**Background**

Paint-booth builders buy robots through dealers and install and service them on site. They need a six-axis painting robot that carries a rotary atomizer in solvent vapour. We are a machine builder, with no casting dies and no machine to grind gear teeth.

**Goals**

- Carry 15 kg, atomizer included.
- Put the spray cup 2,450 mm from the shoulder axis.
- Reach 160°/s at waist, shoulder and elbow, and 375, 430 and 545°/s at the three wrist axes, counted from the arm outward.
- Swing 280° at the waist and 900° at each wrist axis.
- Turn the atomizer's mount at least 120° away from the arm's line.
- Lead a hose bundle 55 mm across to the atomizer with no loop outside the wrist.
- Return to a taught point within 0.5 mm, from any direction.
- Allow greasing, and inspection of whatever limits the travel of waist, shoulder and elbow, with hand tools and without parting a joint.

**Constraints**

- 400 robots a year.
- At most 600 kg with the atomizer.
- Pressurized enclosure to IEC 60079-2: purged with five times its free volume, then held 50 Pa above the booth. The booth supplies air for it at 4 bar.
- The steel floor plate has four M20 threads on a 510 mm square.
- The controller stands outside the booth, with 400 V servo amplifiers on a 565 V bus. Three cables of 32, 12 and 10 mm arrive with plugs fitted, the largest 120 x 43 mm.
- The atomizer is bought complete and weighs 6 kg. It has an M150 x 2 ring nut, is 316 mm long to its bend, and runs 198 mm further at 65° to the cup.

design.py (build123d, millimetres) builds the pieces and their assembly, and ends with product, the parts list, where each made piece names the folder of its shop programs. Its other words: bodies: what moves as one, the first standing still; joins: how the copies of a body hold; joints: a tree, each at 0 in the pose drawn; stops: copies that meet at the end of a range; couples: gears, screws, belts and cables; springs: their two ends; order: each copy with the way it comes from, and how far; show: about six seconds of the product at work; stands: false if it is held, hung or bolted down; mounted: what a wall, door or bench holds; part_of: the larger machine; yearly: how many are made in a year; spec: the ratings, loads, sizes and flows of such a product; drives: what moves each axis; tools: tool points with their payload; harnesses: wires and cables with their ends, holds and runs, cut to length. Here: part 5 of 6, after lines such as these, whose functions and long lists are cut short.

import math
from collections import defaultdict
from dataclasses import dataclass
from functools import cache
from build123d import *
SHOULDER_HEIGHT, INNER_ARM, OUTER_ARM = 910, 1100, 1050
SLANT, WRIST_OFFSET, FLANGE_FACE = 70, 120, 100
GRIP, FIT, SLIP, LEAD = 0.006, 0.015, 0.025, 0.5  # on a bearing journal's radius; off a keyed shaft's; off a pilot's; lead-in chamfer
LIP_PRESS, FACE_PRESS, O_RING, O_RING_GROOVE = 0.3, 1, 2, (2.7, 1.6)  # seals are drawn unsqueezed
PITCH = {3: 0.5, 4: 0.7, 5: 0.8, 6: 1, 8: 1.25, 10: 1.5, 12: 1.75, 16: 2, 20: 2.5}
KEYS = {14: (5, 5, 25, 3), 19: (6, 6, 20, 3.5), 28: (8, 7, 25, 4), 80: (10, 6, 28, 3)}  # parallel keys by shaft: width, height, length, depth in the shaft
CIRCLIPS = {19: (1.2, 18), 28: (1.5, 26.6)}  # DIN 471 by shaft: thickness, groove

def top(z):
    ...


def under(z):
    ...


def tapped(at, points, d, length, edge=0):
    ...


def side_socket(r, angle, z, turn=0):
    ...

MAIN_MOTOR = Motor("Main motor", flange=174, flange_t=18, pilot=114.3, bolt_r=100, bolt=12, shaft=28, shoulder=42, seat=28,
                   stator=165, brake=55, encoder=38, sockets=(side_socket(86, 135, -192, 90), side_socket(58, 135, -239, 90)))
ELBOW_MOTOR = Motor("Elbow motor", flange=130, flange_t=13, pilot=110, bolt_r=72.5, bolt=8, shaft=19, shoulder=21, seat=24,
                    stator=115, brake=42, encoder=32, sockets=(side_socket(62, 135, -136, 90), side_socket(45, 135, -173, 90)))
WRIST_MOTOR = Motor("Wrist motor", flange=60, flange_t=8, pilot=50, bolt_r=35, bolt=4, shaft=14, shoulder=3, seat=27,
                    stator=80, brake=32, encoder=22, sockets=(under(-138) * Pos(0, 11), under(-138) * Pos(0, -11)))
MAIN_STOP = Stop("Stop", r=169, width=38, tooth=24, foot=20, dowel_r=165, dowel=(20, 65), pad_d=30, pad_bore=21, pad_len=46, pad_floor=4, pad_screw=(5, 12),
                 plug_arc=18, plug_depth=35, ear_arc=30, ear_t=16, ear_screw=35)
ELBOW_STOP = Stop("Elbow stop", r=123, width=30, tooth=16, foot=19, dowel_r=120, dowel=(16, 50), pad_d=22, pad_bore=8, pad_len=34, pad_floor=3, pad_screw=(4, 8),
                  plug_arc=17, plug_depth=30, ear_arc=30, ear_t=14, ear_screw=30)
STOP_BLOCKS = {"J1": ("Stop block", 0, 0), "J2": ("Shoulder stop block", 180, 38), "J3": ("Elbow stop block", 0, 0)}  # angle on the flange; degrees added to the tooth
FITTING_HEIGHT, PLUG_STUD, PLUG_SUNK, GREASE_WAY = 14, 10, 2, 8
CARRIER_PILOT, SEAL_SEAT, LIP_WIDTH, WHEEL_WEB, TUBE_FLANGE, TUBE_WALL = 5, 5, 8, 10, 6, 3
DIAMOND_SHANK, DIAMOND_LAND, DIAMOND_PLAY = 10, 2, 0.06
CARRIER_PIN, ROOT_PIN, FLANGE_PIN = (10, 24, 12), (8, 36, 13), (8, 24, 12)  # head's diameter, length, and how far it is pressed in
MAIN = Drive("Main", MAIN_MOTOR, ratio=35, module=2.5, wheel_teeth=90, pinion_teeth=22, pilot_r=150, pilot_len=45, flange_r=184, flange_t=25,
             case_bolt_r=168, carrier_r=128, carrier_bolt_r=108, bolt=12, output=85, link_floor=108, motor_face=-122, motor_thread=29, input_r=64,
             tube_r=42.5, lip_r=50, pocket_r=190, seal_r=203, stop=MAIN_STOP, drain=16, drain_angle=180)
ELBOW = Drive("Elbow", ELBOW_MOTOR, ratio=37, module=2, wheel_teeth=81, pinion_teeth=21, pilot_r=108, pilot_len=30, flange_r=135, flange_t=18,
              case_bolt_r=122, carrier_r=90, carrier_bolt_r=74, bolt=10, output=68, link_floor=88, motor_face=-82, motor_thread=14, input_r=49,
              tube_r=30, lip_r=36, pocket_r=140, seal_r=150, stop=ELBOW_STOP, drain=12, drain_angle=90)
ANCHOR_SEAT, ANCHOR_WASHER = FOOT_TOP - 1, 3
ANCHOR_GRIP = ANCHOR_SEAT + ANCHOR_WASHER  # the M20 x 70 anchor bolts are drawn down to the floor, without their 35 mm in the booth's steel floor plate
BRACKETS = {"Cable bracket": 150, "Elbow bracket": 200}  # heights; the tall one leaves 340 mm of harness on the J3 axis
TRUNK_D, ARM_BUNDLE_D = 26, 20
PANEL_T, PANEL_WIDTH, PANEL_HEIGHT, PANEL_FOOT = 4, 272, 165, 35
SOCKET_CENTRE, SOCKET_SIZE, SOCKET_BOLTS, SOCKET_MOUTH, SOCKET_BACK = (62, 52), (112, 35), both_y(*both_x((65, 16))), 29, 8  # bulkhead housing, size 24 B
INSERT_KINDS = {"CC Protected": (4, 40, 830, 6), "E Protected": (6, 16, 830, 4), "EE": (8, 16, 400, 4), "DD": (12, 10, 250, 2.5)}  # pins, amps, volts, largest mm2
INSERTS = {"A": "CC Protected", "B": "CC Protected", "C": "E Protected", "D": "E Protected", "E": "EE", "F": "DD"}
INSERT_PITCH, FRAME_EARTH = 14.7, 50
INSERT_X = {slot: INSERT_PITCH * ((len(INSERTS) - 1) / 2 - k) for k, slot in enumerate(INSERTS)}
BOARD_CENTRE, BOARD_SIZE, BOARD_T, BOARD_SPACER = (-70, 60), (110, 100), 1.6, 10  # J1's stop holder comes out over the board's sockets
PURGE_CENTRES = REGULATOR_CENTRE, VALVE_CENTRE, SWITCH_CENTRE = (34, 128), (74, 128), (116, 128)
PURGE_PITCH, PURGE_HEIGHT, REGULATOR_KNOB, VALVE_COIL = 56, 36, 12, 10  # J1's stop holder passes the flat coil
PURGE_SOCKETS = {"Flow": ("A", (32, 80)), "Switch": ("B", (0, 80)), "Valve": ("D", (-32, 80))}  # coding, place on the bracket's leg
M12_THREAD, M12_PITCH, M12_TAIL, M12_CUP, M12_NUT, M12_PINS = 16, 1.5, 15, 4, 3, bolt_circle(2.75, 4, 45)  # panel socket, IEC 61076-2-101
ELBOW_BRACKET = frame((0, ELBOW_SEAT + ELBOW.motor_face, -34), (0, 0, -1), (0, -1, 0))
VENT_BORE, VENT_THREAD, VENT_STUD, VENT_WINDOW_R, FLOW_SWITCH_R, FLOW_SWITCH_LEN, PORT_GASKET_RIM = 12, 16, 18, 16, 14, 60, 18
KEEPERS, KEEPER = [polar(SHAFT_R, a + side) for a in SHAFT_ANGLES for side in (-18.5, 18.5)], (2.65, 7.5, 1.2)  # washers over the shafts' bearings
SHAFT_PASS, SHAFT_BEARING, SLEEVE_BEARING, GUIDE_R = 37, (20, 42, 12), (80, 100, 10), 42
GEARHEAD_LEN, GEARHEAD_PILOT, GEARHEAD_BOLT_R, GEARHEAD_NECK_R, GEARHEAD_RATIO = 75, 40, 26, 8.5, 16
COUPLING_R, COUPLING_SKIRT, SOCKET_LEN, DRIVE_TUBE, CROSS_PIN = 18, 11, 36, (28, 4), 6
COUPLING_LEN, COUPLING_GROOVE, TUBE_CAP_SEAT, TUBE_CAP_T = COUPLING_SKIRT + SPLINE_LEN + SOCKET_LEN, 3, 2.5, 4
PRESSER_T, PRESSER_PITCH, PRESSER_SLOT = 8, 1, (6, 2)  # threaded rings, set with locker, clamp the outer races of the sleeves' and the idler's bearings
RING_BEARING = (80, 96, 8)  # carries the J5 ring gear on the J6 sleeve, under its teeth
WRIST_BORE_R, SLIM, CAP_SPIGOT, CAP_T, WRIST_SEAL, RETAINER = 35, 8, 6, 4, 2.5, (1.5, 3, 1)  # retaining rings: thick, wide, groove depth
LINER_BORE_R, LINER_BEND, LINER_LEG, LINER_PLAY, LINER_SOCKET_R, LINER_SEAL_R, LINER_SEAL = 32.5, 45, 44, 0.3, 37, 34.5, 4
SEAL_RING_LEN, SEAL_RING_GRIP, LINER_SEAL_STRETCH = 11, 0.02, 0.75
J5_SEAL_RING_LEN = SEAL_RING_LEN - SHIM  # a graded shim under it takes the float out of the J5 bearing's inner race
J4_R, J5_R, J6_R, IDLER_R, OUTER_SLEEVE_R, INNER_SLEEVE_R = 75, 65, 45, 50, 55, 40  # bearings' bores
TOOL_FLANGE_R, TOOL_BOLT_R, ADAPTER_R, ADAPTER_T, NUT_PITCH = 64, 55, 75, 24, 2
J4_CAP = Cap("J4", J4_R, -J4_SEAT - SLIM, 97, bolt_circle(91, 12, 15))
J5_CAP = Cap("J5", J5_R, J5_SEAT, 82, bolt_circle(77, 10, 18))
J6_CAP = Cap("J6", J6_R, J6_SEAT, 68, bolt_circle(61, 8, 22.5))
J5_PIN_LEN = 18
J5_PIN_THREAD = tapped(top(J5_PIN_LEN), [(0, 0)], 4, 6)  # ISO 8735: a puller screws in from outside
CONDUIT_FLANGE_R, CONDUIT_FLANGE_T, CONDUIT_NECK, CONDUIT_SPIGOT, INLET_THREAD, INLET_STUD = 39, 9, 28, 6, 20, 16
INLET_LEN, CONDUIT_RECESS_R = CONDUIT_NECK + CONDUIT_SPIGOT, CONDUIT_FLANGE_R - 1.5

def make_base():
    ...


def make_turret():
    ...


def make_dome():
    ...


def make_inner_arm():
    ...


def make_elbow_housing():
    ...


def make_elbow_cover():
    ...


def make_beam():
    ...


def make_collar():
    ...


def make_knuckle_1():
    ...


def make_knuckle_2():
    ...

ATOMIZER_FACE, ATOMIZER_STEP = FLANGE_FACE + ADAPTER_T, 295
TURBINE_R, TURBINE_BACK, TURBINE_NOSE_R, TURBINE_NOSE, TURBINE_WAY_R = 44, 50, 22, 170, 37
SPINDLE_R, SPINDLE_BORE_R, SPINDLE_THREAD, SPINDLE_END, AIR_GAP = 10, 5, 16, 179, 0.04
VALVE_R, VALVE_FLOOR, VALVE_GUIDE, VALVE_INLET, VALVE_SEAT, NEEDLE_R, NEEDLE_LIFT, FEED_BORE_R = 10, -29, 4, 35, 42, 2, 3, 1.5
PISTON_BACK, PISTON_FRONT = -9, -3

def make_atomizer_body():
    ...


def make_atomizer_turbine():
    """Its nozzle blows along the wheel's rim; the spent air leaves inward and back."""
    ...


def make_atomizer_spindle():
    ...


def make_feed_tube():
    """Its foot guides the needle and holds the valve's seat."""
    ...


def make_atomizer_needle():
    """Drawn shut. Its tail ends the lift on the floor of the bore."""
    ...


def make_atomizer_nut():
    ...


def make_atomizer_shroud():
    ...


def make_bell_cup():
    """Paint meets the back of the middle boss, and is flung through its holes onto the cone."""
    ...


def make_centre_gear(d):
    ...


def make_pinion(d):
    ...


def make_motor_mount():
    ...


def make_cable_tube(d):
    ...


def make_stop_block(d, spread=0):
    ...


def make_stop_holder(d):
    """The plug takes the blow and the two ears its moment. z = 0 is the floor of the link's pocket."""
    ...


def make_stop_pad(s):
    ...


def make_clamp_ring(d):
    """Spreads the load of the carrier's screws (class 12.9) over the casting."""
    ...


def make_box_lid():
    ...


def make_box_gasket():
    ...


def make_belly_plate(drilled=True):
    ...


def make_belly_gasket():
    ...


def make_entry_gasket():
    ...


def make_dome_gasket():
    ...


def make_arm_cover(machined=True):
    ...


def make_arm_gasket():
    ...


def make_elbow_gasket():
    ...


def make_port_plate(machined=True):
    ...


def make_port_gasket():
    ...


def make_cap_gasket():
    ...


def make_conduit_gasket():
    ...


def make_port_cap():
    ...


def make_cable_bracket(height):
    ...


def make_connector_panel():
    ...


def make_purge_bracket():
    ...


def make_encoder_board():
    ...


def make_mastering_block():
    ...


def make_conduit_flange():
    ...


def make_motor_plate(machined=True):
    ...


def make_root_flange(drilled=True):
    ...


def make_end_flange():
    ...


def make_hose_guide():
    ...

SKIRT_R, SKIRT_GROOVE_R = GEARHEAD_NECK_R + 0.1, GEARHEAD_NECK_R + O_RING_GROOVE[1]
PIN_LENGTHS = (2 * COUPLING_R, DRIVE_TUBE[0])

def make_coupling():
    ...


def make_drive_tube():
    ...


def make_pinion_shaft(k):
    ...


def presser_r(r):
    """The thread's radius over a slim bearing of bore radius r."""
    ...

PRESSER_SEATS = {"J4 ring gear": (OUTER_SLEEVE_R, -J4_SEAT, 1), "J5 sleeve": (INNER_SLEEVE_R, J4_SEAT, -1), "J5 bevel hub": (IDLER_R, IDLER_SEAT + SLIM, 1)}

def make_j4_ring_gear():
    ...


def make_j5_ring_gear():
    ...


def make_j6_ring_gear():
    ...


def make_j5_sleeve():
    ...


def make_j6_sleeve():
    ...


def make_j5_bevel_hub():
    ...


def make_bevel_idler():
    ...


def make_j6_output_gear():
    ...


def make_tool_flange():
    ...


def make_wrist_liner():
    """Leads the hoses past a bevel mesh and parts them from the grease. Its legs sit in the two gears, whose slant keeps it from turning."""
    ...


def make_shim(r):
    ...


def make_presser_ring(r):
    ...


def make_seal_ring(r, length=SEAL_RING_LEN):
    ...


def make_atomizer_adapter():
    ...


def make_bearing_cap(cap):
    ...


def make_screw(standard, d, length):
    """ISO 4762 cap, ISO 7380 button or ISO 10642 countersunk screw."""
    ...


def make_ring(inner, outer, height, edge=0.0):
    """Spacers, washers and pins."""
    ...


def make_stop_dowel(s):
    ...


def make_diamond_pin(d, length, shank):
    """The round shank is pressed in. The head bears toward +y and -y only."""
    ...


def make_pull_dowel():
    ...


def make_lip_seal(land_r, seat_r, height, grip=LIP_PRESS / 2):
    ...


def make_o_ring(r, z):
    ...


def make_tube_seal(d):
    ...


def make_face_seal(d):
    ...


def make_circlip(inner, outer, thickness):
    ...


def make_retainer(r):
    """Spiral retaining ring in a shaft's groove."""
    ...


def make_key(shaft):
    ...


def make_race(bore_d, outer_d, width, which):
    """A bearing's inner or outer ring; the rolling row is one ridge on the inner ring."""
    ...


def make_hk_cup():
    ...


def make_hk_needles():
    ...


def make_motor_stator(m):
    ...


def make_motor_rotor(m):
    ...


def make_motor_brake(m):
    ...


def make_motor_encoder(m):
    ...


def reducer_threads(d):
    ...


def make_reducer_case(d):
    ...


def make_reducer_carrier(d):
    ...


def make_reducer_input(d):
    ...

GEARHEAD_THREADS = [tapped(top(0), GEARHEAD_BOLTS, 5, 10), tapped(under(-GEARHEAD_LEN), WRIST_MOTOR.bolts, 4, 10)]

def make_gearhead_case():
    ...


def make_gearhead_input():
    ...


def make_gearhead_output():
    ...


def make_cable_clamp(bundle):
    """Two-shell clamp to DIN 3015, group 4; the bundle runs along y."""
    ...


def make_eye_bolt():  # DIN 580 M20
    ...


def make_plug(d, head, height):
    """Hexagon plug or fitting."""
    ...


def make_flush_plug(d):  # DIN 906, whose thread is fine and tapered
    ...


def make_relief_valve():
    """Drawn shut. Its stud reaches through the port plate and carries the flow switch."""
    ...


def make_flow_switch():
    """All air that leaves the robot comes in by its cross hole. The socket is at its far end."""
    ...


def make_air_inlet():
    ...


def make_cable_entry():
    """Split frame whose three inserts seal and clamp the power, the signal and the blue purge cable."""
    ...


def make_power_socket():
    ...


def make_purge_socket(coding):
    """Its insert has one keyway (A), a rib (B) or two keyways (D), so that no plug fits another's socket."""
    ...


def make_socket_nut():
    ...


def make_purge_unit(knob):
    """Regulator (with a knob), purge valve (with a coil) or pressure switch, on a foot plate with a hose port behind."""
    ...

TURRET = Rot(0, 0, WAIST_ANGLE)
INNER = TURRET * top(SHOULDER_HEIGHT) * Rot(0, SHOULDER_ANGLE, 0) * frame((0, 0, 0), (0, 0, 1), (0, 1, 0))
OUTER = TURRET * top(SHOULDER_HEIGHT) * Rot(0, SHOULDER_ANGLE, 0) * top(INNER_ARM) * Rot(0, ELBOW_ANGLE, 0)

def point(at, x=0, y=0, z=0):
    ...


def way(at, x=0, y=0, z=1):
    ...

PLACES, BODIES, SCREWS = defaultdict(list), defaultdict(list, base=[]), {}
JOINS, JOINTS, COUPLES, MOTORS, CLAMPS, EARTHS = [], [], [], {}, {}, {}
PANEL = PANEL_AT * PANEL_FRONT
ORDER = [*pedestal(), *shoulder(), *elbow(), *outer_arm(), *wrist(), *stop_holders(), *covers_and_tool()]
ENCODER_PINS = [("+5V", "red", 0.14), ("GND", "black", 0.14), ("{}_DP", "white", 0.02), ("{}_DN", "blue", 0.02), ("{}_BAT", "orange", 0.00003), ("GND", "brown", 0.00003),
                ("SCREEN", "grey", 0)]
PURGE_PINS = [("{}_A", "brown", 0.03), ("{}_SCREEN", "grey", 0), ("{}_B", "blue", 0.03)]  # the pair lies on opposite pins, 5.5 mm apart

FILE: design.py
MOTOR_FEEDS = {MAIN_MOTOR: (2.5, 11, 1.2, "M23 6", "M12 8"), ELBOW_MOTOR: (1.5, 6, 0.9, "M23 6", "M12 8"),
               WRIST_MOTOR: (0.75, 1.6, 0.4, "Mini-Fit 2x3", "Micro-Fit 2x4")}  # mm2, phase amps, brake amps, power plug, encoder plug
MOTOR_PINS = {"J1": "A.1 A.2 A.3 A.4 F.1 F.2", "J2": "B.1 B.2 B.3 B.4 F.3 F.4", "J3": "C.1 C.2 C.3 E.1 F.5 F.6",
              "J4": "C.4 C.5 C.6 E.2 F.7 F.8", "J5": "D.1 D.2 D.3 E.3 F.9 F.10", "J6": "D.4 D.5 D.6 E.4 F.11 F.12"}  # insert and pin of U, V, W, earth and the brake's pair
EARTH_PINS = {"panel earth": "frame.1", "base earth": "E.5", "waist earth": "E.6", "arm earth": "E.7", "elbow earth": "E.8"}
BREAKOUT = 45  # behind the power socket, where the inserts' wires gather


def run(start, end, length, link=Location(), *points):
    return [start, length, *(point(link, *p) for p in points), end]


def tied(*how):
    return {"via": run(*how), "cover": "ties"}


def sleeved(*how):
    return {"via": run(*how), "cover": "braid"}


def screened(kind, start, end, pins, axis=""):
    return {"kind": f"{kind} screened robot cable", "d": 4, "from": start, "to": end,
            "cores": [[net.format(axis), str(pin + 1), str(pin + 1), colour, load] for pin, (net, colour, load) in enumerate(pins)]}


def plug(copy, kind, at, **more):
    return {"on": copy, "by": kind, "at": point(at), "out": way(at), "row": way(at, 1, 0, 0), **more}


def solder_cups(name):
    at = PLACES[f"{name} socket"][0] * under(-M12_TAIL - M12_CUP)
    return plug(f"{name} socket-1", "solder", at, pins={str(k + 1): point(at, *p) for k, p in enumerate(M12_PINS[:len(PURGE_PINS)])})


def purge_lead(name, unit, at, length, *points):
    """The cable that a purge part comes with is soldered to its socket on the bench."""
    return {"name": f"{unit} lead", "after": "@purge sockets", "ends": {"socket": solder_cups(name), "unit": plug(f"{unit}-1", "lead", at)},
            "runs": [run("socket", "unit", length, Location(), *points)], "cables": [screened("2x0.14 blue", "socket", "unit", PURGE_PINS, name.upper())]}


def socket_back(x, **rating):
    return plug("Connector panel-1", "heavy-duty", PANEL * Pos(*SOCKET_CENTRE) * Pos(x, 0) * under(-SOCKET_BACK) * Rot(0, 0, 90),
                drawn="Power socket-1", fitted_in_place=True, **rating)


def power_ends():
    ends = {"power frame": socket_back(FRAME_EARTH)}
    for slot, kind in INSERTS.items():
        _, amps, _, mm2 = INSERT_KINDS[kind]
        ends[f"power {slot}"] = socket_back(INSERT_X[slot], amps=amps, mm2=mm2, keyed=f"lettered slot and sleeve {slot}")
    return ends


def harness():
    ends = {**power_ends(), **EARTHS,
            "flow": plug("Flow switch-1", "M8 3", PLACES["Flow switch"][0] * under(-FLOW_SWITCH_LEN)), "flow socket": solder_cups("Flow")}
    wires = [["PE", f"power {EARTH_PINS[name]}", f"{name}.1", "2.5 mm2 green-yellow flex"] for name in EARTHS]
    cables = [screened("2x0.14 blue", "flow socket", "flow", PURGE_PINS, "FLOW")]
    for axis, (m, at, (_, _, brake, encoder)) in MOTORS.items():
        size, amps, brake_amps, power_plug, encoder_plug = MOTOR_FEEDS[m]
        marks = {"keyed": f"coding key and sleeve {axis}", **({"exit": way(at, z=-1)} if axis in ("J1", "J3") else {})}
        ends |= {f"{axis} motor": plug(encoder if m is WRIST_MOTOR else brake, power_plug, at * m.sockets[0], **marks),
                 f"{axis} encoder": plug(encoder, encoder_plug, at * m.sockets[1], **marks),
                 f"{axis} board": {"board": "Encoder board-1", "ref": axis, "keyed": marks["keyed"]}}
        cores = [*((f"{axis}_{phase}", f"{size} mm2 {colour} flex 600 V", amps) for phase, colour in zip("UVW", ("brown", "black", "grey"))),
                 ("PE", f"{size} mm2 green-yellow flex 600 V", 0), (f"{axis}_BRAKE", "0.5 mm2 red flex 600 V", brake_amps),
                 (f"{axis}_BRAKE_0V", "0.5 mm2 white flex 600 V", brake_amps)]
        wires += [[net, f"power {MOTOR_PINS[axis].split()[pin]}", f"{axis} motor.{pin + 1}", kind, load] for pin, (net, kind, load) in enumerate(cores)]
        cables.append(screened("3x2x0.14", f"{axis} board", f"{axis} encoder", ENCODER_PINS, axis))
    base = Location()
    holds = {**CLAMPS, "power": {"at": point(PANEL, *SOCKET_CENTRE, -SOCKET_BACK - BREAKOUT), "along": way(PANEL, z=-1)}}
    runs = [*(run(f"power {slot}", "power", length) for slot, length in zip(INSERTS, (66, 55, 49, 49, 55, 66))),
            tied("power", "base", 185, base, (-42, 12, 58), (-20, -4, 40), (14, 0, 42)),
            sleeved("power frame", "panel earth", 175, base, (-108, 60, 72), (-145, 72, 82), (-155, 100, 94), (-132, 108, 101)),
            sleeved("power E", "base earth", 175, base, (-18, 52, 85), (12, 70, 112), (44, 60, 130)),
            *(run(f"{axis} board", "base", length, base, (123 - 24 * (k // 2), 156 + 8 * (k // 2), 96 - 18 * (k % 2)), (183, 137, 84 - 8 * (k % 2)),
                  (175 + 7 * (k // 2), 50, 65 - 8 * (k % 2)), (85, 7 - 7 * (k // 2), 46 - 8 * (k % 2)))
              for k, (axis, length) in enumerate(zip(MOTORS, (410, 415, 455, 470, 495, 505)))),
            run("flow socket", "base", 250, base, (-95, -23, 90), (-45, -26, 52), (5, -16, 42)),
            run("elbow", "elbow earth", 255, OUTER * ELBOW_BRACKET, (-18, 0, 215), (5, 0, 230), (26, 0, 200), (12, 0, 110)),
            run("waist", "waist earth", 170, TURRET, (-125, -55, 850), (-148, -12, 845)), run("lower", "arm earth", 165, INNER, (490, 12, 340), (520, 55, 292)),
            sleeved("base", "waist", 785, TURRET, (0, 0, 220), (0, 0, 470), (-70, -15, 630)),
            tied("waist", "J1 motor", 380, TURRET, (-135, -90, 860), (-155, -160, 850), (-158, -205, 760)),
            run("waist", "J1 encoder", 375, TURRET, (-130, -100, 885), (-135, -170, 865), (-122, -185, 770)),
            tied("waist", "J2 motor", 200, TURRET, (-119, -85, 850), (-115, -128, 835), (-85, -134, 812)),
            run("waist", "J2 encoder", 320, TURRET, (-119, -100, 880), (-100, -175, 850), (-50, -181, 812)),
            tied("waist", "shoulder", 355, TURRET, (-112, -75, 900), (-60, -145, 945), (-8, -125, 941)),
            sleeved("shoulder", "lower", 855, INNER, (5, 0, 55), (0, 0, 280), (70, 0, 345), (250, 0, 350)), tied("lower", "upper", 204),
            sleeved("upper", "elbow", 840, INNER, (850, 0, 350), (1030, 0, 345), (INNER_ARM, 0, 280), (INNER_ARM, 0, 115)),
            tied("elbow", "J3 motor", 210, OUTER, (-5, -112, 15), (-20, -105, 62)), run("elbow", "J3 encoder", 225, OUTER, (-8, -125, -2), (-36, -135, 45)),
            tied("elbow", "J4 motor", 180, OUTER, (-3, -100, 8), (-8, -80, 52)), run("elbow", "J4 encoder", 260, OUTER, (-8, -118, 10), (-22, -105, 65), (-8, -58, 82)),
            tied("elbow", "J5 motor", 195, OUTER, (-4, -108, -35), (-10, -90, -75)), run("elbow", "J5 encoder", 245, OUTER, (-10, -120, -30), (-32, -105, -58), (-15, -55, -60)),
            tied("elbow", "J6 motor", 205, OUTER, (-15, -115, -20), (-42, -105, -28), (-10, -88, -26)), run("elbow", "J6 encoder", 255, OUTER, (-22, -135, -5), (-52, -112, 8), (-15, -85, 12)),
            run("elbow", "flow", 365, OUTER, (8, -115, 8), (20, -80, 38), (45, -10, 22), (105, 30, 3))]
    return {"name": "Arm harness", "after": "@wrist", "ends": ends, "holds": holds, "runs": runs, "wires": wires, "cables": cables}


def hose(name, size, length, start, end, link, *points):
    """An air or grease line between two push-in fittings, each given as (piece, copy, z of its mouth)."""
    ends = {key: plug(f"{piece}-{copy}", "fitting", PLACES[piece][copy - 1] * (top(z) if z > 0 else under(z))) for key, (piece, copy, z) in (("from", start), ("to", end))}
    return {"name": name, "after": "@wrist", "ends": ends, "runs": [run("from", "to", length, link, *points)],
            "cables": [{"kind": f"PU hose {size}x{size - 2}", "d": size, "from": "from", "to": "to"}]}


PURGE_LEADS = [purge_lead("Switch", "Pressure switch", PANEL * Pos(*SWITCH_CENTRE) * side_socket(20, 0, PURGE_HEIGHT / 2), 280, (-105, -45, 108), (-115, 5, 135), (-165, 55, 145), (-160, 105, 145)),
               purge_lead("Valve", "Purge valve", PANEL * Pos(*VALVE_CENTRE) * side_socket(14, 0, PURGE_HEIGHT + VALVE_COIL / 2), 420, (-95, -70, 112), (-105, -5, 146), (-175, 50, 155), (-165, 128, 148))]

# Air at 4 bar goes from the inlet to the purge valve and the regulator beside it, and fills base, turret, inner arm and elbow through the cable tubes.
# To purge, the valve lets in 300 l/min, which leave through flow switch and relief valve at 4 kPa. In service the regulator holds 0.5 kPa over the booth, and the relief valve is shut.
# Grease goes into the gear rooms of J1 and J2 from two of the turret's fittings, and into J3's by the nipple on the elbow's ring. It crosses the reducer and
#   leaves by the drain plug on the outside of the driven link, which is taken out first. The third fitting lets the air out of the top of J1's room.
#   The collar's spur gears have a nipple and a vent plug on the back of the end flange.
# Paint and air reach the six push-in ports in the atomizer's back face in the booth's own bundle, through the beam's channel and the wrist; it is left out
HOSES = [hose("Purge supply", 8, 410, ("Air inlet", 1, -INLET_LEN), ("Purge valve", 1, -PANEL_T), Location(), (-12, -200, 152), (-55, -40, 160)),
         hose("Regulator reference", 6, 155, ("Purge regulator", 1, -PANEL_T), ("Breather", 1, FITTING_HEIGHT), Location(), (-12, 56, 130), (14, 52, 80)),
         hose("Purge reference", 6, 155, ("Pressure switch", 1, -PANEL_T), ("Breather", 2, FITTING_HEIGHT), Location(), (-110, 56, 130), (-134, 52, 80)),
         hose("J1 grease inlet", 6, 470, ("Grease fitting", 1, -PLUG_STUD), ("Hose fitting", 1, FITTING_HEIGHT), TURRET, (-100, -262, 458), (-175, -200, 480), (-170, -40, 510), (-112, 18, 510)),
         hose("J1 grease vent", 6, 495, ("Grease fitting", 2, -PLUG_STUD), ("Hose fitting", 2, FITTING_HEIGHT), TURRET, (100, -220, 465), (110, 0, 505), (42, 85, 510)),
         hose("J2 grease inlet", 6, 440, ("Grease fitting", 3, -PLUG_STUD), ("Hose fitting", 3, FITTING_HEIGHT), TURRET, (20, 140, 540), (-45, 45, 720), (-68, 12, 810))]

if __name__ == "__main__":
    assembly = Compound(children=[
        *[at * make_base() for at in PLACES["Base"]],  # Base
        *[at * make_turret() for at in PLACES["Turret"]],  # Turret
        *[at * make_motor_mount() for at in PLACES["Motor mount"]],  # Motor mount
        *[at * make_ring(0, 4, 24, LEAD) for at in PLACES["Dowel 8x24"]],  # Dowel 8x24
        *[at * make_lip_seal(MAIN.tube_r - SLIP, MAIN.lip_r, LIP_WIDTH) for at in PLACES["Main lip seal"]],  # Main lip seal
        *[at * make_motor_stator(MAIN_MOTOR) for at in PLACES["Main motor stator"]],  # Main motor stator
        *[at * make_motor_rotor(MAIN_MOTOR) for at in PLACES["Main motor rotor"]],  # Main motor rotor
        *[at * make_motor_brake(MAIN_MOTOR) for at in PLACES["Main motor brake"]],  # Main motor brake
        *[at * make_motor_encoder(MAIN_MOTOR) for at in PLACES["Main motor encoder"]],  # Main motor encoder
        *[at * make_key(28) for at in PLACES["Key 8"]],  # Key 8
        *[at * make_pinion(MAIN) for at in PLACES["Main pinion"]],  # Main pinion
        *[at * make_circlip(CIRCLIPS[28][1] / 2, 17, CIRCLIPS[28][0]) for at in PLACES["Circlip 28"]],  # Circlip 28
        *[at * make_plug(8, 13, FITTING_HEIGHT) for at in PLACES["Hose fitting"]],  # Hose fitting

        *[at * make_reducer_case(MAIN) for at in PLACES["Main reducer case"]],  # Main reducer case
        *[at * make_reducer_carrier(MAIN) for at in PLACES["Main reducer carrier"]],  # Main reducer carrier
        *[at * make_reducer_input(MAIN) for at in PLACES["Main reducer input"]],  # Main reducer input
        *[at * make_centre_gear(MAIN) for at in PLACES["Main centre gear"]],  # Main centre gear
        *[at * make_stop_dowel(MAIN_STOP) for at in PLACES["Dowel 20x65"]],  # Dowel 20x65
        *[at * make_clamp_ring(MAIN) for at in PLACES["Main clamp ring"]],  # Main clamp ring
        *[at * make_diamond_pin(*CARRIER_PIN) for at in PLACES["Diamond pin 10x24"]],  # Diamond pin 10x24
        *[at * make_face_seal(MAIN) for at in PLACES["Main face seal"]],  # Main face seal
        *[at * make_stop_block(MAIN) for at in PLACES["Stop block"]],  # Stop block
        *[at * make_stop_block(MAIN, STOP_BLOCKS["J2"][2]) for at in PLACES["Shoulder stop block"]],  # Shoulder stop block
        *[at * make_stop_holder(MAIN) for at in PLACES["Stop holder"]],  # Stop holder
        *[at * make_stop_pad(MAIN_STOP) for at in PLACES["Stop pad"]],  # Stop pad
        *[at * make_mastering_block() for at in PLACES["Mastering block"]],  # Mastering block
        *[at * make_cable_tube(MAIN) for at in PLACES["Main cable tube"]],  # Main cable tube
        *[at * make_tube_seal(MAIN) for at in PLACES["Main tube seal"]],  # Main tube seal
        *[at * make_flush_plug(MAIN.drain) for at in PLACES["Main drain plug"]],  # Main drain plug
        *[at * make_cable_bracket(BRACKETS["Cable bracket"]) for at in PLACES["Cable bracket"]],  # Cable bracket
        *[at * make_cable_clamp(TRUNK_D) for at in PLACES["Cable clamp 26"]],  # Cable clamp 26
        *[at * make_cable_bracket(BRACKETS["Elbow bracket"]) for at in PLACES["Elbow bracket"]],  # Elbow bracket
        *[at * make_connector_panel() for at in PLACES["Connector panel"]],  # Connector panel
        *[at * make_power_socket() for at in PLACES["Power socket"]],  # Power socket
        *[at * make_purge_unit(REGULATOR_KNOB) for at in PLACES["Purge regulator"]],  # Purge regulator
        *[at * make_purge_unit(VALVE_COIL) for at in PLACES["Purge valve"]],  # Purge valve
        *[at * make_purge_unit(0) for at in PLACES["Pressure switch"]],  # Pressure switch
        *[at * make_purge_bracket() for at in PLACES["Purge bracket"]],  # Purge bracket
        *[at * make_purge_socket(PURGE_SOCKETS["Flow"][0]) for at in PLACES["Flow socket"]],  # Flow socket
        *[at * make_purge_socket(PURGE_SOCKETS["Switch"][0]) for at in PLACES["Switch socket"]],  # Switch socket
        *[at * make_purge_socket(PURGE_SOCKETS["Valve"][0]) for at in PLACES["Valve socket"]],  # Valve socket
        *[at * make_socket_nut() for at in PLACES["Socket nut"]],  # Socket nut
        *[at * make_ring(1.6, 3, BOARD_SPACER) for at in PLACES["Board spacer"]],  # Board spacer
        *[at * make_encoder_board() for at in PLACES["Encoder board"]],  # Encoder board
        *[at * make_plug(8, 12, FITTING_HEIGHT) for at in PLACES["Breather"]],  # Breather
        *[at * make_belly_plate() for at in PLACES["Belly plate"]],  # Belly plate
        *[at * make_belly_gasket() for at in PLACES["Belly gasket"]],  # Belly gasket
        *[at * make_ring(10.5, 18.5, ANCHOR_WASHER) for at in PLACES["Anchor washer"]],  # Anchor washer
        *[at * make_screw("ISO4762", 20, ANCHOR_GRIP) for at in PLACES["Anchor bolt"]],  # Anchor bolt
        *[at * make_conduit_gasket() for at in PLACES["Conduit gasket"]],  # Conduit gasket
        *[at * make_conduit_flange() for at in PLACES["Conduit flange"]],  # Conduit flange
        *[at * make_air_inlet() for at in PLACES["Air inlet"]],  # Air inlet
        *[at * make_entry_gasket() for at in PLACES["Entry gasket"]],  # Entry gasket
        *[at * make_cable_entry() for at in PLACES["Cable entry"]],  # Cable entry
        *[at * make_plug(8, 13, 7) for at in PLACES["Vent plug"]],  # Vent plug
        *[at * make_inner_arm() for at in PLACES["Inner arm"]],  # Inner arm
        *[at * make_face_seal(ELBOW) for at in PLACES["Elbow face seal"]],  # Elbow face seal
        *[at * make_stop_block(ELBOW) for at in PLACES["Elbow stop block"]],  # Elbow stop block
        *[at * make_stop_holder(ELBOW) for at in PLACES["Elbow stop holder"]],  # Elbow stop holder
        *[at * make_stop_pad(ELBOW_STOP) for at in PLACES["Elbow stop pad"]],  # Elbow stop pad
        *[at * make_stop_dowel(ELBOW_STOP) for at in PLACES["Dowel 16x50"]],  # Dowel 16x50
        *[at * make_cable_clamp(ARM_BUNDLE_D) for at in PLACES["Cable clamp 20"]],  # Cable clamp 20
        *[at * make_eye_bolt() for at in PLACES["Lifting eye"]],  # Lifting eye
        *[at * make_plug(16, 21, 11) for at in PLACES["Grease fitting"]],  # Grease fitting
        *[at * make_elbow_housing() for at in PLACES["Elbow housing"]],  # Elbow housing
        *[at * make_reducer_case(ELBOW) for at in PLACES["Elbow reducer case"]],  # Elbow reducer case
        *[at * make_reducer_carrier(ELBOW) for at in PLACES["Elbow reducer carrier"]],  # Elbow reducer carrier
        *[at * make_reducer_input(ELBOW) for at in PLACES["Elbow reducer input"]],  # Elbow reducer input
        *[at * make_centre_gear(ELBOW) for at in PLACES["Elbow centre gear"]],  # Elbow centre gear
        *[at * make_clamp_ring(ELBOW) for at in PLACES["Elbow clamp ring"]],  # Elbow clamp ring
        *[at * make_lip_seal(ELBOW.tube_r - SLIP, ELBOW.lip_r, LIP_WIDTH) for at in PLACES["Elbow lip seal"]],  # Elbow lip seal
        *[at * make_motor_stator(ELBOW_MOTOR) for at in PLACES["Elbow motor stator"]],  # Elbow motor stator
        *[at * make_motor_rotor(ELBOW_MOTOR) for at in PLACES["Elbow motor rotor"]],  # Elbow motor rotor
        *[at * make_motor_brake(ELBOW_MOTOR) for at in PLACES["Elbow motor brake"]],  # Elbow motor brake
        *[at * make_motor_encoder(ELBOW_MOTOR) for at in PLACES["Elbow motor encoder"]],  # Elbow motor encoder
        *[at * make_key(19) for at in PLACES["Key 6"]],  # Key 6
        *[at * make_pinion(ELBOW) for at in PLACES["Elbow pinion"]],  # Elbow pinion
        *[at * make_circlip(CIRCLIPS[19][1] / 2, 12.5, CIRCLIPS[19][0]) for at in PLACES["Circlip 19"]],  # Circlip 19
        *[at * make_cable_tube(ELBOW) for at in PLACES["Elbow cable tube"]],  # Elbow cable tube
        *[at * make_tube_seal(ELBOW) for at in PLACES["Elbow tube seal"]],  # Elbow tube seal
        *[at * make_flush_plug(ELBOW.drain) for at in PLACES["Elbow drain plug"]],  # Elbow drain plug
        *[at * make_plug(8, 10, 13) for at in PLACES["Grease nipple"]],  # Grease nipple
        *[at * make_port_gasket() for at in PLACES["Port gasket"]],  # Port gasket
        *[at * make_port_plate() for at in PLACES["Port plate"]],  # Port plate
        *[at * make_cap_gasket() for at in PLACES["Cap gasket"]],  # Cap gasket
        *[at * make_port_cap() for at in PLACES["Port cap"]],  # Port cap
        *[at * make_flush_plug(16) for at in PLACES["Port plug"]],  # Port plug
        *[at * make_relief_valve() for at in PLACES["Relief valve"]],  # Relief valve
        *[at * make_flow_switch() for at in PLACES["Flow switch"]],  # Flow switch
        *[at * make_ring(0, 4, 36, LEAD) for at in PLACES["Dowel 8x36"]],  # Dowel 8x36
        *[at * make_diamond_pin(*ROOT_PIN) for at in PLACES["Diamond pin 8x36"]],  # Diamond pin 8x36
        *[at * make_diamond_pin(*FLANGE_PIN) for at in PLACES["Diamond pin 8x24"]],  # Diamond pin 8x24
        *[at * make_motor_plate() for at in PLACES["Motor plate"]],  # Motor plate
        *[at * make_beam() for at in PLACES["Beam"]],  # Beam
        *[at * make_root_flange() for at in PLACES["Root flange"]],  # Root flange
        *[at * make_end_flange() for at in PLACES["End flange"]],  # End flange
        *[at * make_gearhead_case() for at in PLACES["Gearhead case"]],  # Gearhead case
        *[at * make_gearhead_input() for at in PLACES["Gearhead input"]],  # Gearhead input
        *[at * make_gearhead_output() for at in PLACES["Gearhead output"]],  # Gearhead output
        *[at * make_motor_stator(WRIST_MOTOR) for at in PLACES["Wrist motor stator"]],  # Wrist motor stator
        *[at * make_motor_rotor(WRIST_MOTOR) for at in PLACES["Wrist motor rotor"]],  # Wrist motor rotor
        *[at * make_motor_brake(WRIST_MOTOR) for at in PLACES["Wrist motor brake"]],  # Wrist motor brake
        *[at * make_motor_encoder(WRIST_MOTOR) for at in PLACES["Wrist motor encoder"]],  # Wrist motor encoder
        *[at * make_key(14) for at in PLACES["Key 5"]],  # Key 5
        *[at * make_pinion_shaft(0) for at in PLACES["J4 pinion shaft"]],  # J4 pinion shaft
        *[at * make_race(*SHAFT_BEARING, "outer") for at in PLACES["Shaft bearing outer ring"]],  # Shaft bearing outer ring
        *[at * make_race(*SHAFT_BEARING, "inner") for at in PLACES["Shaft bearing inner ring"]],  # Shaft bearing inner ring
        *[at * make_drive_tube() for at in PLACES["Drive tube"]],  # Drive tube
        *[at * make_coupling() for at in PLACES["Coupling"]],  # Coupling
        *[at * make_o_ring(SKIRT_GROOVE_R - O_RING / 2, COUPLING_GROOVE) for at in PLACES["Coupling seal"]],  # Coupling seal
        *[at * make_ring(0, DRIVE_TUBE[0] / 2 - DRIVE_TUBE[1] + LIP_PRESS, TUBE_CAP_T, LEAD) for at in PLACES["Tube cap"]],  # Tube cap
        *[at * make_ring(1.8, CROSS_PIN / 2, 36, 0.3) for at in PLACES["Spring pin 6x36"]],  # Spring pin 6x36
        *[at * make_ring(1.8, CROSS_PIN / 2, 28, 0.3) for at in PLACES["Spring pin 6x28"]],  # Spring pin 6x28
        *[at * make_pinion_shaft(1) for at in PLACES["J5 pinion shaft"]],  # J5 pinion shaft
        *[at * make_pinion_shaft(2) for at in PLACES["J6 pinion shaft"]],  # J6 pinion shaft
        *[at * make_ring(*KEEPER) for at in PLACES["Keeper washer"]],  # Keeper washer
        *[at * make_hose_guide() for at in PLACES["Hose guide"]],  # Hose guide
        *[at * make_race(*SLEEVE_BEARING, "outer") for at in PLACES["Sleeve bearing outer ring"]],  # Sleeve bearing outer ring
        *[at * make_race(*SLEEVE_BEARING, "inner") for at in PLACES["Sleeve bearing inner ring"]],  # Sleeve bearing inner ring
        *[at * make_j4_ring_gear() for at in PLACES["J4 ring gear"]],  # J4 ring gear
        *[at * make_race(110, 126, SLIM, "outer") for at in PLACES["Bearing 110 outer ring"]],  # Bearing 110 outer ring
        *[at * make_race(110, 126, SLIM, "inner") for at in PLACES["Bearing 110 inner ring"]],  # Bearing 110 inner ring
        *[at * make_presser_ring(OUTER_SLEEVE_R) for at in PLACES["Presser ring 128"]],  # Presser ring 128
        *[at * make_j5_sleeve() for at in PLACES["J5 sleeve"]],  # J5 sleeve
        *[at * make_retainer(OUTER_SLEEVE_R) for at in PLACES["Retaining ring 110"]],  # Retaining ring 110
        *[at * make_race(80, 96, SLIM, "outer") for at in PLACES["Bearing 80 outer ring"]],  # Bearing 80 outer ring
        *[at * make_race(80, 96, SLIM, "inner") for at in PLACES["Bearing 80 inner ring"]],  # Bearing 80 inner ring
        *[at * make_presser_ring(INNER_SLEEVE_R) for at in PLACES["Presser ring 98"]],  # Presser ring 98
        *[at * make_j6_sleeve() for at in PLACES["J6 sleeve"]],  # J6 sleeve
        *[at * make_retainer(INNER_SLEEVE_R) for at in PLACES["Retaining ring 80"]],  # Retaining ring 80
        *[at * make_j5_bevel_hub() for at in PLACES["J5 bevel hub"]],  # J5 bevel hub
        *[at * make_race(100, 116, SLIM, "outer") for at in PLACES["Bearing 100 outer ring"]],  # Bearing 100 outer ring
        *[at * make_race(100, 116, SLIM, "inner") for at in PLACES["Bearing 100 inner ring"]],  # Bearing 100 inner ring
        *[at * make_presser_ring(IDLER_R) for at in PLACES["Presser ring 118"]],  # Presser ring 118
        *[at * make_bevel_idler() for at in PLACES["Bevel idler"]],  # Bevel idler
        *[at * make_retainer(IDLER_R) for at in PLACES["Retaining ring 100"]],  # Retaining ring 100
        *[at * make_collar() for at in PLACES["Collar"]],  # Collar
        *[at * make_hk_cup() for at in PLACES["Nose bearing cup"]],  # Nose bearing cup
        *[at * make_hk_needles() for at in PLACES["Nose bearing needles"]],  # Nose bearing needles
        *[at * make_shim(OUTER_SLEEVE_R) for at in PLACES["Shim 110"]],  # Shim 110
        *[at * make_shim(INNER_SLEEVE_R) for at in PLACES["Shim 80"]],  # Shim 80
        *[at * make_shim(J6_R) for at in PLACES["Shim 90"]],  # Shim 90
        *[at * make_shim(IDLER_R) for at in PLACES["Shim 100"]],  # Shim 100
        *[at * make_shim(J5_R) for at in PLACES["Shim 130"]],  # Shim 130
        *[at * make_wrist_liner() for at in PLACES["Wrist liner"]],  # Wrist liner
        *[at * make_lip_seal(LINER_SOCKET_R, LINER_SEAL_R, LINER_SEAL, LINER_SEAL_STRETCH) for at in PLACES["Liner seal"]],  # Liner seal
        *[at * make_seal_ring(J4_R) for at in PLACES["J4 seal ring"]],  # J4 seal ring
        *[at * make_seal_ring(J5_R, J5_SEAL_RING_LEN) for at in PLACES["J5 seal ring"]],  # J5 seal ring
        *[at * make_key(80) for at in PLACES["Key 10"]],  # Key 10
        *[at * make_pull_dowel() for at in PLACES["Dowel 6x18"]],  # Dowel 6x18
        *[at * make_race(150, 166, SLIM, "outer") for at in PLACES["Bearing 150 outer ring"]],  # Bearing 150 outer ring
        *[at * make_race(150, 166, SLIM, "inner") for at in PLACES["Bearing 150 inner ring"]],  # Bearing 150 inner ring
        *[at * make_bearing_cap(J4_CAP) for at in PLACES["J4 bearing cap"]],  # J4 bearing cap
        *[at * make_lip_seal(J4_R + 3, J4_R + 7, WRIST_SEAL) for at in PLACES["J4 seal"]],  # J4 seal
        *[at * make_knuckle_1() for at in PLACES["First knuckle"]],  # First knuckle
        *[at * make_j5_ring_gear() for at in PLACES["J5 ring gear"]],  # J5 ring gear
        *[at * make_race(*RING_BEARING, "outer") for at in PLACES["Ring bearing outer ring"]],  # Ring bearing outer ring
        *[at * make_race(*RING_BEARING, "inner") for at in PLACES["Ring bearing inner ring"]],  # Ring bearing inner ring
        *[at * make_j6_ring_gear() for at in PLACES["J6 ring gear"]],  # J6 ring gear
        *[at * make_race(130, 146, SLIM, "outer") for at in PLACES["Bearing 130 outer ring"]],  # Bearing 130 outer ring
        *[at * make_race(130, 146, SLIM, "inner") for at in PLACES["Bearing 130 inner ring"]],  # Bearing 130 inner ring
        *[at * make_bearing_cap(J5_CAP) for at in PLACES["J5 bearing cap"]],  # J5 bearing cap
        *[at * make_lip_seal(J5_R + 3, J5_R + 7, WRIST_SEAL) for at in PLACES["J5 seal"]],  # J5 seal
        *[at * make_knuckle_2() for at in PLACES["Second knuckle"]],  # Second knuckle
        *[at * make_j6_output_gear() for at in PLACES["J6 output gear"]],  # J6 output gear
        *[at * make_race(90, 106, SLIM, "outer") for at in PLACES["Bearing 90 outer ring"]],  # Bearing 90 outer ring
        *[at * make_race(90, 106, SLIM, "inner") for at in PLACES["Bearing 90 inner ring"]],  # Bearing 90 inner ring
        *[at * make_bearing_cap(J6_CAP) for at in PLACES["J6 bearing cap"]],  # J6 bearing cap
        *[at * make_lip_seal(J6_R + 3, J6_R + 7, WRIST_SEAL) for at in PLACES["J6 seal"]],  # J6 seal
        *[at * make_tool_flange() for at in PLACES["Tool flange"]],  # Tool flange
        *[at * make_flush_plug(16) for at in PLACES["Wrist plug"]],  # Wrist plug
        *[at * make_flush_plug(8) for at in PLACES["Wrist vent plug"]],  # Wrist vent plug
        *[at * make_atomizer_body() for at in PLACES["Atomizer body"]],  # Atomizer body
        *[at * make_atomizer_nut() for at in PLACES["Atomizer nut"]],  # Atomizer nut
        *[at * make_atomizer_shroud() for at in PLACES["Atomizer shroud"]],  # Atomizer shroud
        *[at * make_atomizer_turbine() for at in PLACES["Atomizer turbine"]],  # Atomizer turbine
        *[at * make_feed_tube() for at in PLACES["Atomizer feed tube"]],  # Atomizer feed tube
        *[at * make_ring(5.5, 7, PISTON_BACK - VALVE_FLOOR) for at in PLACES["Atomizer spring"]],  # Atomizer spring
        *[at * make_atomizer_needle() for at in PLACES["Atomizer needle"]],  # Atomizer needle
        *[at * make_atomizer_spindle() for at in PLACES["Atomizer spindle"]],  # Atomizer spindle
        *[at * make_bell_cup() for at in PLACES["Atomizer bell cup"]],  # Atomizer bell cup
        *[at * make_box_gasket() for at in PLACES["Box gasket"]],  # Box gasket
        *[at * make_box_lid() for at in PLACES["Box lid"]],  # Box lid
        *[at * make_dome_gasket() for at in PLACES["Dome gasket"]],  # Dome gasket
        *[at * make_dome() for at in PLACES["Dome"]],  # Dome
        *[at * make_arm_gasket() for at in PLACES["Arm gasket"]],  # Arm gasket
        *[at * make_arm_cover() for at in PLACES["Arm cover"]],  # Arm cover
        *[at * make_elbow_gasket() for at in PLACES["Elbow gasket"]],  # Elbow gasket
        *[at * make_elbow_cover() for at in PLACES["Elbow cover"]],  # Elbow cover
        *[at * make_atomizer_adapter() for at in PLACES["Atomizer adapter"]],  # Atomizer adapter
        *[at * make_ring(0, 3, 40, LEAD) for at in PLACES["Dowel 6x40"]],  # Dowel 6x40
        *[at * make_screw("ISO4762", 12, 35) for at in PLACES["Cap screw M12x35"]],  # Cap screw M12x35
        *[at * make_screw("ISO4762", 8, 50) for at in PLACES["Cap screw M8x50"]],  # Cap screw M8x50
        *[at * make_screw("ISO4762", 6, 20) for at in PLACES["Cap screw M6x20"]],  # Cap screw M6x20
        *[at * make_screw("ISO4762", 12, 45) for at in PLACES["Cap screw M12x45"]],  # Cap screw M12x45
        *[at * make_screw("ISO4762", 12, 50) for at in PLACES["Cap screw M12x50"]],  # Cap screw M12x50
        *[at * make_screw("ISO7380", 5, 12) for at in PLACES["Button screw M5x12"]],  # Button screw M5x12
        *[at * make_screw("ISO7380", 4, 8) for at in PLACES["Button screw M4x8"]],  # Button screw M4x8
        *[at * make_screw("ISO4762", 3, 20) for at in PLACES["Cap screw M3x20"]],  # Cap screw M3x20
        *[at * make_screw("ISO4762", 10, 45) for at in PLACES["Cap screw M10x45"]],  # Cap screw M10x45
        *[at * make_screw("ISO4762", 5, 16) for at in PLACES["Cap screw M5x16"]],  # Cap screw M5x16
        *[at * make_screw("ISO4762", 6, 25) for at in PLACES["Cap screw M6x25"]],  # Cap screw M6x25
        *[at * make_screw("ISO4762", 8, 30) for at in PLACES["Cap screw M8x30"]],  # Cap screw M8x30
        *[at * make_screw("ISO4762", 10, 30) for at in PLACES["Cap screw M10x30"]],  # Cap screw M10x30
        *[at * make_screw("ISO4762", 10, 40) for at in PLACES["Cap screw M10x40"]],  # Cap screw M10x40
        *[at * make_screw("ISO4762", 4, 6) for at in PLACES["Cap screw M4x6"]],  # Cap screw M4x6
        *[at * make_screw("ISO4762", 6, 12) for at in PLACES["Cap screw M6x12"]],  # Cap screw M6x12
        *[at * make_screw("ISO4762", 4, 8) for at in PLACES["Cap screw M4x8"]],  # Cap screw M4x8
        *[at * make_screw("ISO4762", 3, 16) for at in PLACES["Cap screw M3x16"]],  # Cap screw M3x16
        *[at * make_screw("ISO7380", 6, 12) for at in PLACES["Button screw M6x12"]],  # Button screw M6x12
        *[at * make_screw("ISO7380", 6, 20) for at in PLACES["Button screw M6x20"]],  # Button screw M6x20
        *[at * make_screw("ISO4762", 6, 50) for at in PLACES["Cap screw M6x50"]],  # Cap screw M6x50
        *[at * make_screw("ISO4762", 10, 35) for at in PLACES["Cap screw M10x35"]],  # Cap screw M10x35
        *[at * make_screw("ISO4762", 8, 25) for at in PLACES["Cap screw M8x25"]],  # Cap screw M8x25
        *[at * make_screw("ISO4762", 4, 12) for at in PLACES["Cap screw M4x12"]],  # Cap screw M4x12
        *[at * make_screw("ISO4762", 4, 16) for at in PLACES["Cap screw M4x16"]],  # Cap screw M4x16
        *[at * make_screw("ISO4762", 5, 12) for at in PLACES["Cap screw M5x12"]],  # Cap screw M5x12
        *[at * make_screw("ISO4762", 8, 35) for at in PLACES["Cap screw M8x35"]],  # Cap screw M8x35
        *[at * make_screw("ISO4762", 5, 10) for at in PLACES["Cap screw M5x10"]],  # Cap screw M5x10
        *[at * make_screw("ISO10642", 3, 10) for at in PLACES["Sunk screw M3x10"]],  # Sunk screw M3x10
        *[at * make_screw("ISO4762", 4, 20) for at in PLACES["Cap screw M4x20"]],  # Cap screw M4x20
        *[at * make_screw("ISO7380", 6, 16) for at in PLACES["Button screw M6x16"]],  # Button screw M6x16
        *[at * make_screw("ISO4762", 6, 16) for at in PLACES["Cap screw M6x16"]],  # Cap screw M6x16
    ])

GREY, DARK = "#b9b5aa paint", "#3c3e3a paint"
CAST, PLATE, BAR, GEAR_STEEL = "aluminium A356", "aluminium 5052-H32", "aluminium 6061-T6", "alloy steel 42CrMo4"


def made(material, finish, *names):
    return {name: {"folder": name.lower().replace(" ", "_"), "material": material, "finish": finish} for name in names}


def bought(name, material, finish, grams, threads=()):
    return {"bought": name, "material": material, "finish": finish, "grams": grams, **({"threads": list(threads)} if threads else {})}


def female(*tables):
    return [{"male": False, "d": h.d, "pitch": PITCH[h.d], "from": point(at), "to": point(at, z=-h.thread)} for h in tables for at in h.spots()]


def screw_thread(male, d, pitch, z0, z1):
    return [{"male": male, "d": d, "pitch": pitch, "from": [0, 0, z0], "to": [0, 0, z1]}]


def stud(d, length, pitch=None):
    return screw_thread(True, d, pitch or PITCH[d], 0, -length)


def servo_pieces(m, rating, grams):
    name = f"AC servo motor 400 V {rating}, {m.flange} flange, with thermal protector, 24 V spring brake and absolute encoder"
    looks = {"stator": ("steel", "black paint"), "rotor": ("steel", "ground steel"), "brake": ("steel", "black paint"), "encoder": ("PA6-GF30", "#c0281e plastic")}
    return {f"{m.name} {part}": bought(name, *look, g) for (part, look), g in zip(looks.items(), grams)}


def drive_pieces(d, rating, grams):
    name, threads = f"hollow cycloidal reducer {d.ratio}:1, {rating}, with main bearings", reducer_threads(d)
    return {**{f"{d.name} reducer {part}": bought(name, "steel", "ground steel", g, female(threads[part]) if part in threads else ())
               for part, g in zip(("case", "carrier", "input"), grams)},
            f"{d.name} face seal": bought(f"axial lip seal {2 * d.seal_r}, FKM, made to size", "rubber FKM", "black rubber", round(d.seal_r / 2)),
            f"{d.name} lip seal": bought(f"rotary shaft seal {2 * d.tube_r:g} x {2 * d.lip_r} x {LIP_WIDTH}, type A, FKM", "rubber FKM", "black rubber", 25),
            f"{d.name} tube seal": bought(f"O-ring {2 * d.tube_r - 2 * O_RING:g} x {O_RING}, FKM", "rubber FKM", "black rubber", 1.5),
            f"{d.name} drain plug": bought(f"screw plug M{d.drain}, flush, hexagon socket", "steel", "zinc steel", round(d.drain ** 2 / 25), stud(d.drain, 8))}


def bearing_pieces(piece, name, grams):
    return {f"{piece} {ring} ring": bought(name, "bearing steel", "ground steel", grams / 2) for ring in ("outer", "inner")}


ATOMIZER, GEARHEAD = "rotary bell atomizer with air turbine, 60 mm cup", f"planetary gearbox 60, {GEARHEAD_RATIO}:1, 40 Nm, with splined shaft DIN 5480 W16"
PURGE_UNIT = "purge unit: 0.5 kPa regulator with reference port, and solenoid valve for 300 l/min, 12 V 0.4 W, with screened cable, intrinsically safe"
NUT_THREAD = {"d": 2 * ADAPTER_R, "pitch": NUT_PITCH}
PIECES = {
    **made(CAST, DARK, "Base"),
    **made(CAST, GREY, "Turret", "Dome", "Inner arm", "Elbow housing", "Elbow cover", "Collar", "First knuckle", "Second knuckle"),
    **made(PLATE, GREY, "Arm cover", "Box lid"), **made(PLATE, "aluminium", "Belly plate", "Port plate"),
    **made("aluminium 6063-T6", GREY, "Beam"), **made(BAR, GREY, "Root flange", "End flange"),
    **made(BAR, "aluminium", "Motor plate", "Motor mount", "Main cable tube", "Elbow cable tube", "Atomizer adapter"), **made(BAR, DARK, "Conduit flange"),
    **made("rubber FKM", "black rubber", "Box gasket", "Belly gasket", "Dome gasket", "Arm gasket", "Elbow gasket", "Port gasket", "Cap gasket", "Conduit gasket", "Entry gasket"),
    **made("aluminium 1050-H14", "aluminium", "Elbow stop pad"),
    **made(GEAR_STEEL, "blackened steel", "Stop block", "Shoulder stop block", "Elbow stop block", "Stop holder", "Elbow stop holder", "Coupling"),
    **made("mild steel S235", "zinc steel", "Cable bracket", "Elbow bracket", "Purge bracket", "Connector panel", "Stop pad"), **made("structural steel S355", "blackened steel", "Drive tube"),
    **made("steel C45", "blackened steel", "Mastering block", "Main clamp ring", "Elbow clamp ring", "J4 bearing cap", "J5 bearing cap", "J6 bearing cap",
           "Presser ring 98", "Presser ring 118", "Presser ring 128"),
    **made(GEAR_STEEL, "steel", "Main centre gear", "Elbow centre gear", "Main pinion", "Elbow pinion",
           "J4 ring gear", "J5 ring gear", "J6 ring gear", "J5 sleeve", "J6 sleeve", "J5 bevel hub", "Bevel idler", "J6 output gear"),
    **made("case-hardening steel 16MnCr5", "steel", "J4 pinion shaft", "J5 pinion shaft", "J6 pinion shaft"), **made("spring steel", "steel", "Shim 80", "Shim 90", "Shim 100", "Shim 110", "Shim 130"),
    **made("stainless steel 420", "ground steel", "J4 seal ring", "J5 seal ring"), **made("PA12", "black plastic", "Wrist liner"),
    **made("stainless steel 303", "stainless steel", "Tool flange"), **made("acetal (POM)", "black plastic", "Hose guide", "Port cap"),
    **made("FR4", "green plastic", "Encoder board"),
    **servo_pieces(MAIN_MOTOR, "4.5 kW 22 Nm 4000 rpm", (12500, 5500, 4500, 500)),
    **servo_pieces(ELBOW_MOTOR, "2.5 kW 8 Nm 4000 rpm", (5000, 2200, 2200, 300)),
    **servo_pieces(WRIST_MOTOR, "0.6 kW 1.9 Nm 5000 rpm", (1100, 450, 450, 100)),
    **drive_pieces(MAIN, "3000 Nm", (22000, 32000, 1600)), **drive_pieces(ELBOW, "980 Nm", (9000, 12000, 800)),
    **{f"Gearhead {part}": bought(GEARHEAD, "steel", "steel", g, female(*GEARHEAD_THREADS) * (part == "case")) for part, g in (("case", 750), ("input", 130), ("output", 280))},
    **bearing_pieces("Shaft bearing", "sealed deep groove ball bearing 20 x 42 x 12", 70), **bearing_pieces("Sleeve bearing", "sealed thin ball bearing 61816, 80 x 100 x 10", 150),
    **{f"Nose bearing {part}": bought("drawn cup needle bearing HK1612, 16 x 22 x 12", "bearing steel", "ground steel", g) for part, g in (("cup", 6.6), ("needles", 5.4))},
    **{k: v for r in (INNER_SLEEVE_R, J6_R, IDLER_R, OUTER_SLEEVE_R, J5_R, J4_R)
       for k, v in bearing_pieces(f"Bearing {2 * r}", f"crossed roller bearing {2 * r} x {2 * (r + SLIM)} x {SLIM}, slim", 2.8 * r).items()},
    **bearing_pieces("Ring bearing", "thin-section ball bearing 80 x 96 x 8", 120),
    **{f"Retaining ring {d}": bought(f"shaft circlip, spiral retaining ring {d} x {RETAINER[0]}", "spring steel", "blackened spring steel", round(d / 7)) for d in (80, 100, 110)},
    **{f"Circlip {d}": bought(f"shaft circlip DIN 471 {d} x {t}", "spring steel", "blackened spring steel", 3) for d, (t, _) in CIRCLIPS.items()},
    **{f"Key {w}": bought(f"parallel key DIN6885 A {w} x {h} x {length}, steel C45", "steel", "steel", round(w * h * length / 140)) for w, h, length, _ in KEYS.values()},
    **{f"Dowel {size}": {"bought": f"ISO2338 {size}"} for size in ("6x40", "8x24", "8x36")},
    **{f"Diamond pin {d}x{length}": bought(f"hardened diamond locating pin {DIAMOND_SHANK} m6 x {length}, head {d - DIAMOND_PLAY:g}, steel", "steel", "ground steel", round(d * DIAMOND_SHANK * length / 210))
       for d, length, _ in (CARRIER_PIN, ROOT_PIN, FLANGE_PIN)},
    "Dowel 6x18": bought(f"hardened pull dowel pin 6 m6 x {J5_PIN_LEN} with inside thread, steel, ISO 8735", "steel", "ground steel", 3.3, female(J5_PIN_THREAD)),
    **{f"Dowel {d}x{length}": bought(f"hardened dowel pin {d} m6 x {length}, steel, ISO 8734", "steel", "ground steel", round(d * d * length / 162))
       for d, length in (MAIN_STOP.dowel, ELBOW_STOP.dowel)},
    **{f"Spring pin 6x{length}": bought(f"spring pin ISO8752 6 x {length}", "spring steel", "blackened spring steel", 4) for length in PIN_LENGTHS},
    **{f"{c.name} seal": bought(f"rotary shaft seal {2 * c.bearing_r + 6} x {2 * c.bearing_r + 14} x {WRIST_SEAL}, FKM with PTFE lip, made to size", "rubber FKM", "black rubber", 8)
       for c in (J4_CAP, J5_CAP, J6_CAP)},
    "Coupling seal": bought(f"O-ring 16 x {O_RING}, FKM", "rubber FKM", "black rubber", 0.3),
    "Tube cap": bought(f"sealing cap 20 x {TUBE_CAP_T}, FKM", "rubber FKM", "black rubber", 2.5),
    "Liner seal": bought(f"rotary seal {2 * LINER_SEAL_R:g} x {2 * LINER_SOCKET_R} x {LINER_SEAL}, FKM with outward PTFE lip, made to size", "rubber FKM", "black rubber", 4),
    **{f"Cable clamp {d}": bought(f"cable clamp DIN 3015 group 4, lined to {d} mm", "PP", "black plastic", 45) for d in (TRUNK_D, ARM_BUNDLE_D)},
    **{piece: {"bought": name} for piece, name in SCREWS.items()},
    "Anchor bolt": {**bought("anchor screw M20 with hexagon socket head, class 12.9", "steel", "blackened steel", 240, stud(20, ANCHOR_GRIP)), "hosted": True},
    "Anchor washer": {"bought": "ISO7089 M20"},
    "Keeper washer": bought("large washer 5.3 x 15 x 1.2", "steel", "zinc steel", 1.5),
    "Board spacer": bought("spacer sleeve 3.2 x 6 x 10", "brass", "brass", 1.7),
    "Lifting eye": bought("forged lifting eye M20, 1200 kg", "steel", "zinc steel", 450, stud(20, 30)),
    "Grease fitting": bought("capped grease fitting M16 with 6 mm push-in tail", "brass", "brass", 35, stud(16, PLUG_STUD)),
    **{piece: bought(name, "brass", "brass", 12, stud(8, PLUG_STUD)) for piece, name in (
        ("Hose fitting", "push-in fitting M8 for 6 mm hose"), ("Breather", "push-in fitting M8 for 6 mm hose, with sintered filter"),
        ("Grease nipple", "grease nipple M8"), ("Vent plug", "screw plug M8, hexagon head"))},
    **{piece: bought(f"screw plug M{d}, flush, hexagon socket", "steel", "zinc steel", g, stud(d, 8))
       for piece, d, g in (("Wrist plug", 16, 10), ("Port plug", 16, 10), ("Wrist vent plug", 8, 2.5))},

    "Relief valve": bought(f"purge relief valve M{VENT_THREAD}, {VENT_BORE} mm bore, opens at 1 kPa, with spark arrester", "brass", "brass", 45, stud(VENT_THREAD, VENT_STUD)),
    "Flow switch": bought("purge air flow switch, closes above 200 l/min, with NAMUR resistors, intrinsically safe", "aluminium", "aluminium", 90, female(tapped(top(0), [(0, 0)], VENT_THREAD, 14))),
    "Air inlet": bought(f"air inlet union M{INLET_THREAD} with dust cap and 8 mm push-in tail", "brass", "black plastic", 80, stud(INLET_THREAD, INLET_STUD)),
    "Cable entry": bought("split cable entry frame 220 x 130, Ex e, with clamping inserts for 32, 12 and 10 mm cable", "aluminium", "black paint", 950),
    "Power socket": bought("heavy-duty bulkhead connector size 24 B, Han-Modular frame with leading earth; "
                           + "; ".join("slot {}: Han {}, {} pins, {} A, {} V".format(slot, kind, *INSERT_KINDS[kind]) for slot, kind in INSERTS.items()),
                           "aluminium", "grey paint", 350),
    **{f"{name} socket": bought(f"panel socket, size M12, {coding}-coded, 4 pins, with solder cups", "brass", "nickel", 21, stud(M12_THREAD, M12_TAIL, M12_PITCH))
       for name, (coding, _) in PURGE_SOCKETS.items()},
    "Socket nut": bought(f"panel nut M{M12_THREAD} x {M12_PITCH}", "brass", "nickel", 2.8, screw_thread(False, M12_THREAD, M12_PITCH, 0, M12_NUT)),
    "Purge regulator": bought(PURGE_UNIT, "aluminium", "aluminium", 220),
    "Purge valve": bought(PURGE_UNIT, "aluminium", "aluminium", 180),
    "Pressure switch": bought("differential pressure switch 50 Pa, with NAMUR resistors and screened cable, intrinsically safe", "PA6-GF30", "blue plastic", 90),
    "Atomizer body": bought(ATOMIZER, "acetal (POM)", "black plastic", 2990),
    "Atomizer nut": bought(ATOMIZER, "acetal (POM)", "black plastic", 400, [{"male": False, **NUT_THREAD, "from": [0, 0, FLANGE_FACE + 2], "to": [0, 0, ATOMIZER_FACE + 4]}]),
    "Atomizer shroud": bought(ATOMIZER, "aluminium", "chrome", 1000),
    "Atomizer turbine": bought(ATOMIZER, "aluminium", "aluminium", 1100),
    "Atomizer feed tube": bought(ATOMIZER, "stainless steel", "stainless steel", 150),
    "Atomizer spring": bought(ATOMIZER, "spring steel", "stainless steel", 4),  # 1.5 wire, 28 free, 5 N/mm: it shuts with 40 N, and 5 bar of pilot air lift with 150
    "Atomizer needle": bought(ATOMIZER, "stainless steel", "stainless steel", 26),
    "Atomizer spindle": bought(ATOMIZER, "stainless steel", "ground steel", 330, screw_thread(True, SPINDLE_THREAD, 1, TURBINE_NOSE, SPINDLE_END)),
    "Atomizer bell cup": bought(ATOMIZER, "titanium", "stainless steel", 100, screw_thread(False, SPINDLE_THREAD, 1, TURBINE_NOSE, SPINDLE_END)),
}
PIECES["Atomizer adapter"]["threads"] = [{"male": True, **NUT_THREAD, "from": [0, 0, 4], "to": [0, 0, ADAPTER_T]}]
for host, (bore_r, race, outward) in PRESSER_SEATS.items():
    size = 2 * presser_r(bore_r)
    PIECES[host]["threads"] = screw_thread(False, size, PRESSER_PITCH, race + outward * PRESSER_T, race)
    PIECES[f"Presser ring {size}"]["threads"] = screw_thread(True, size, PRESSER_PITCH, 0, PRESSER_T)

# Rated and peak torque (Nm) and speed (deg/s): motor torque x ratio x 0.87 (less for each bevel mesh), or the reducer's rating if that is less.
# Speeds are those of one axis alone. The wrist's axes share the ring gears' 586 deg/s, to which the controller slows a move of several.
RATINGS = {"J1": (2700, 6000, 160), "J2": (2700, 6000, 160), "J3": (970, 2450, 160), "J4": (84, 200, 375), "J5": (81, 200, 430), "J6": (78, 200, 545)}
COUPLED = {"J5": {"with": "J4"}, "J6": {"with": "J5"}}  # the J6 motor turns with both J4 and J5
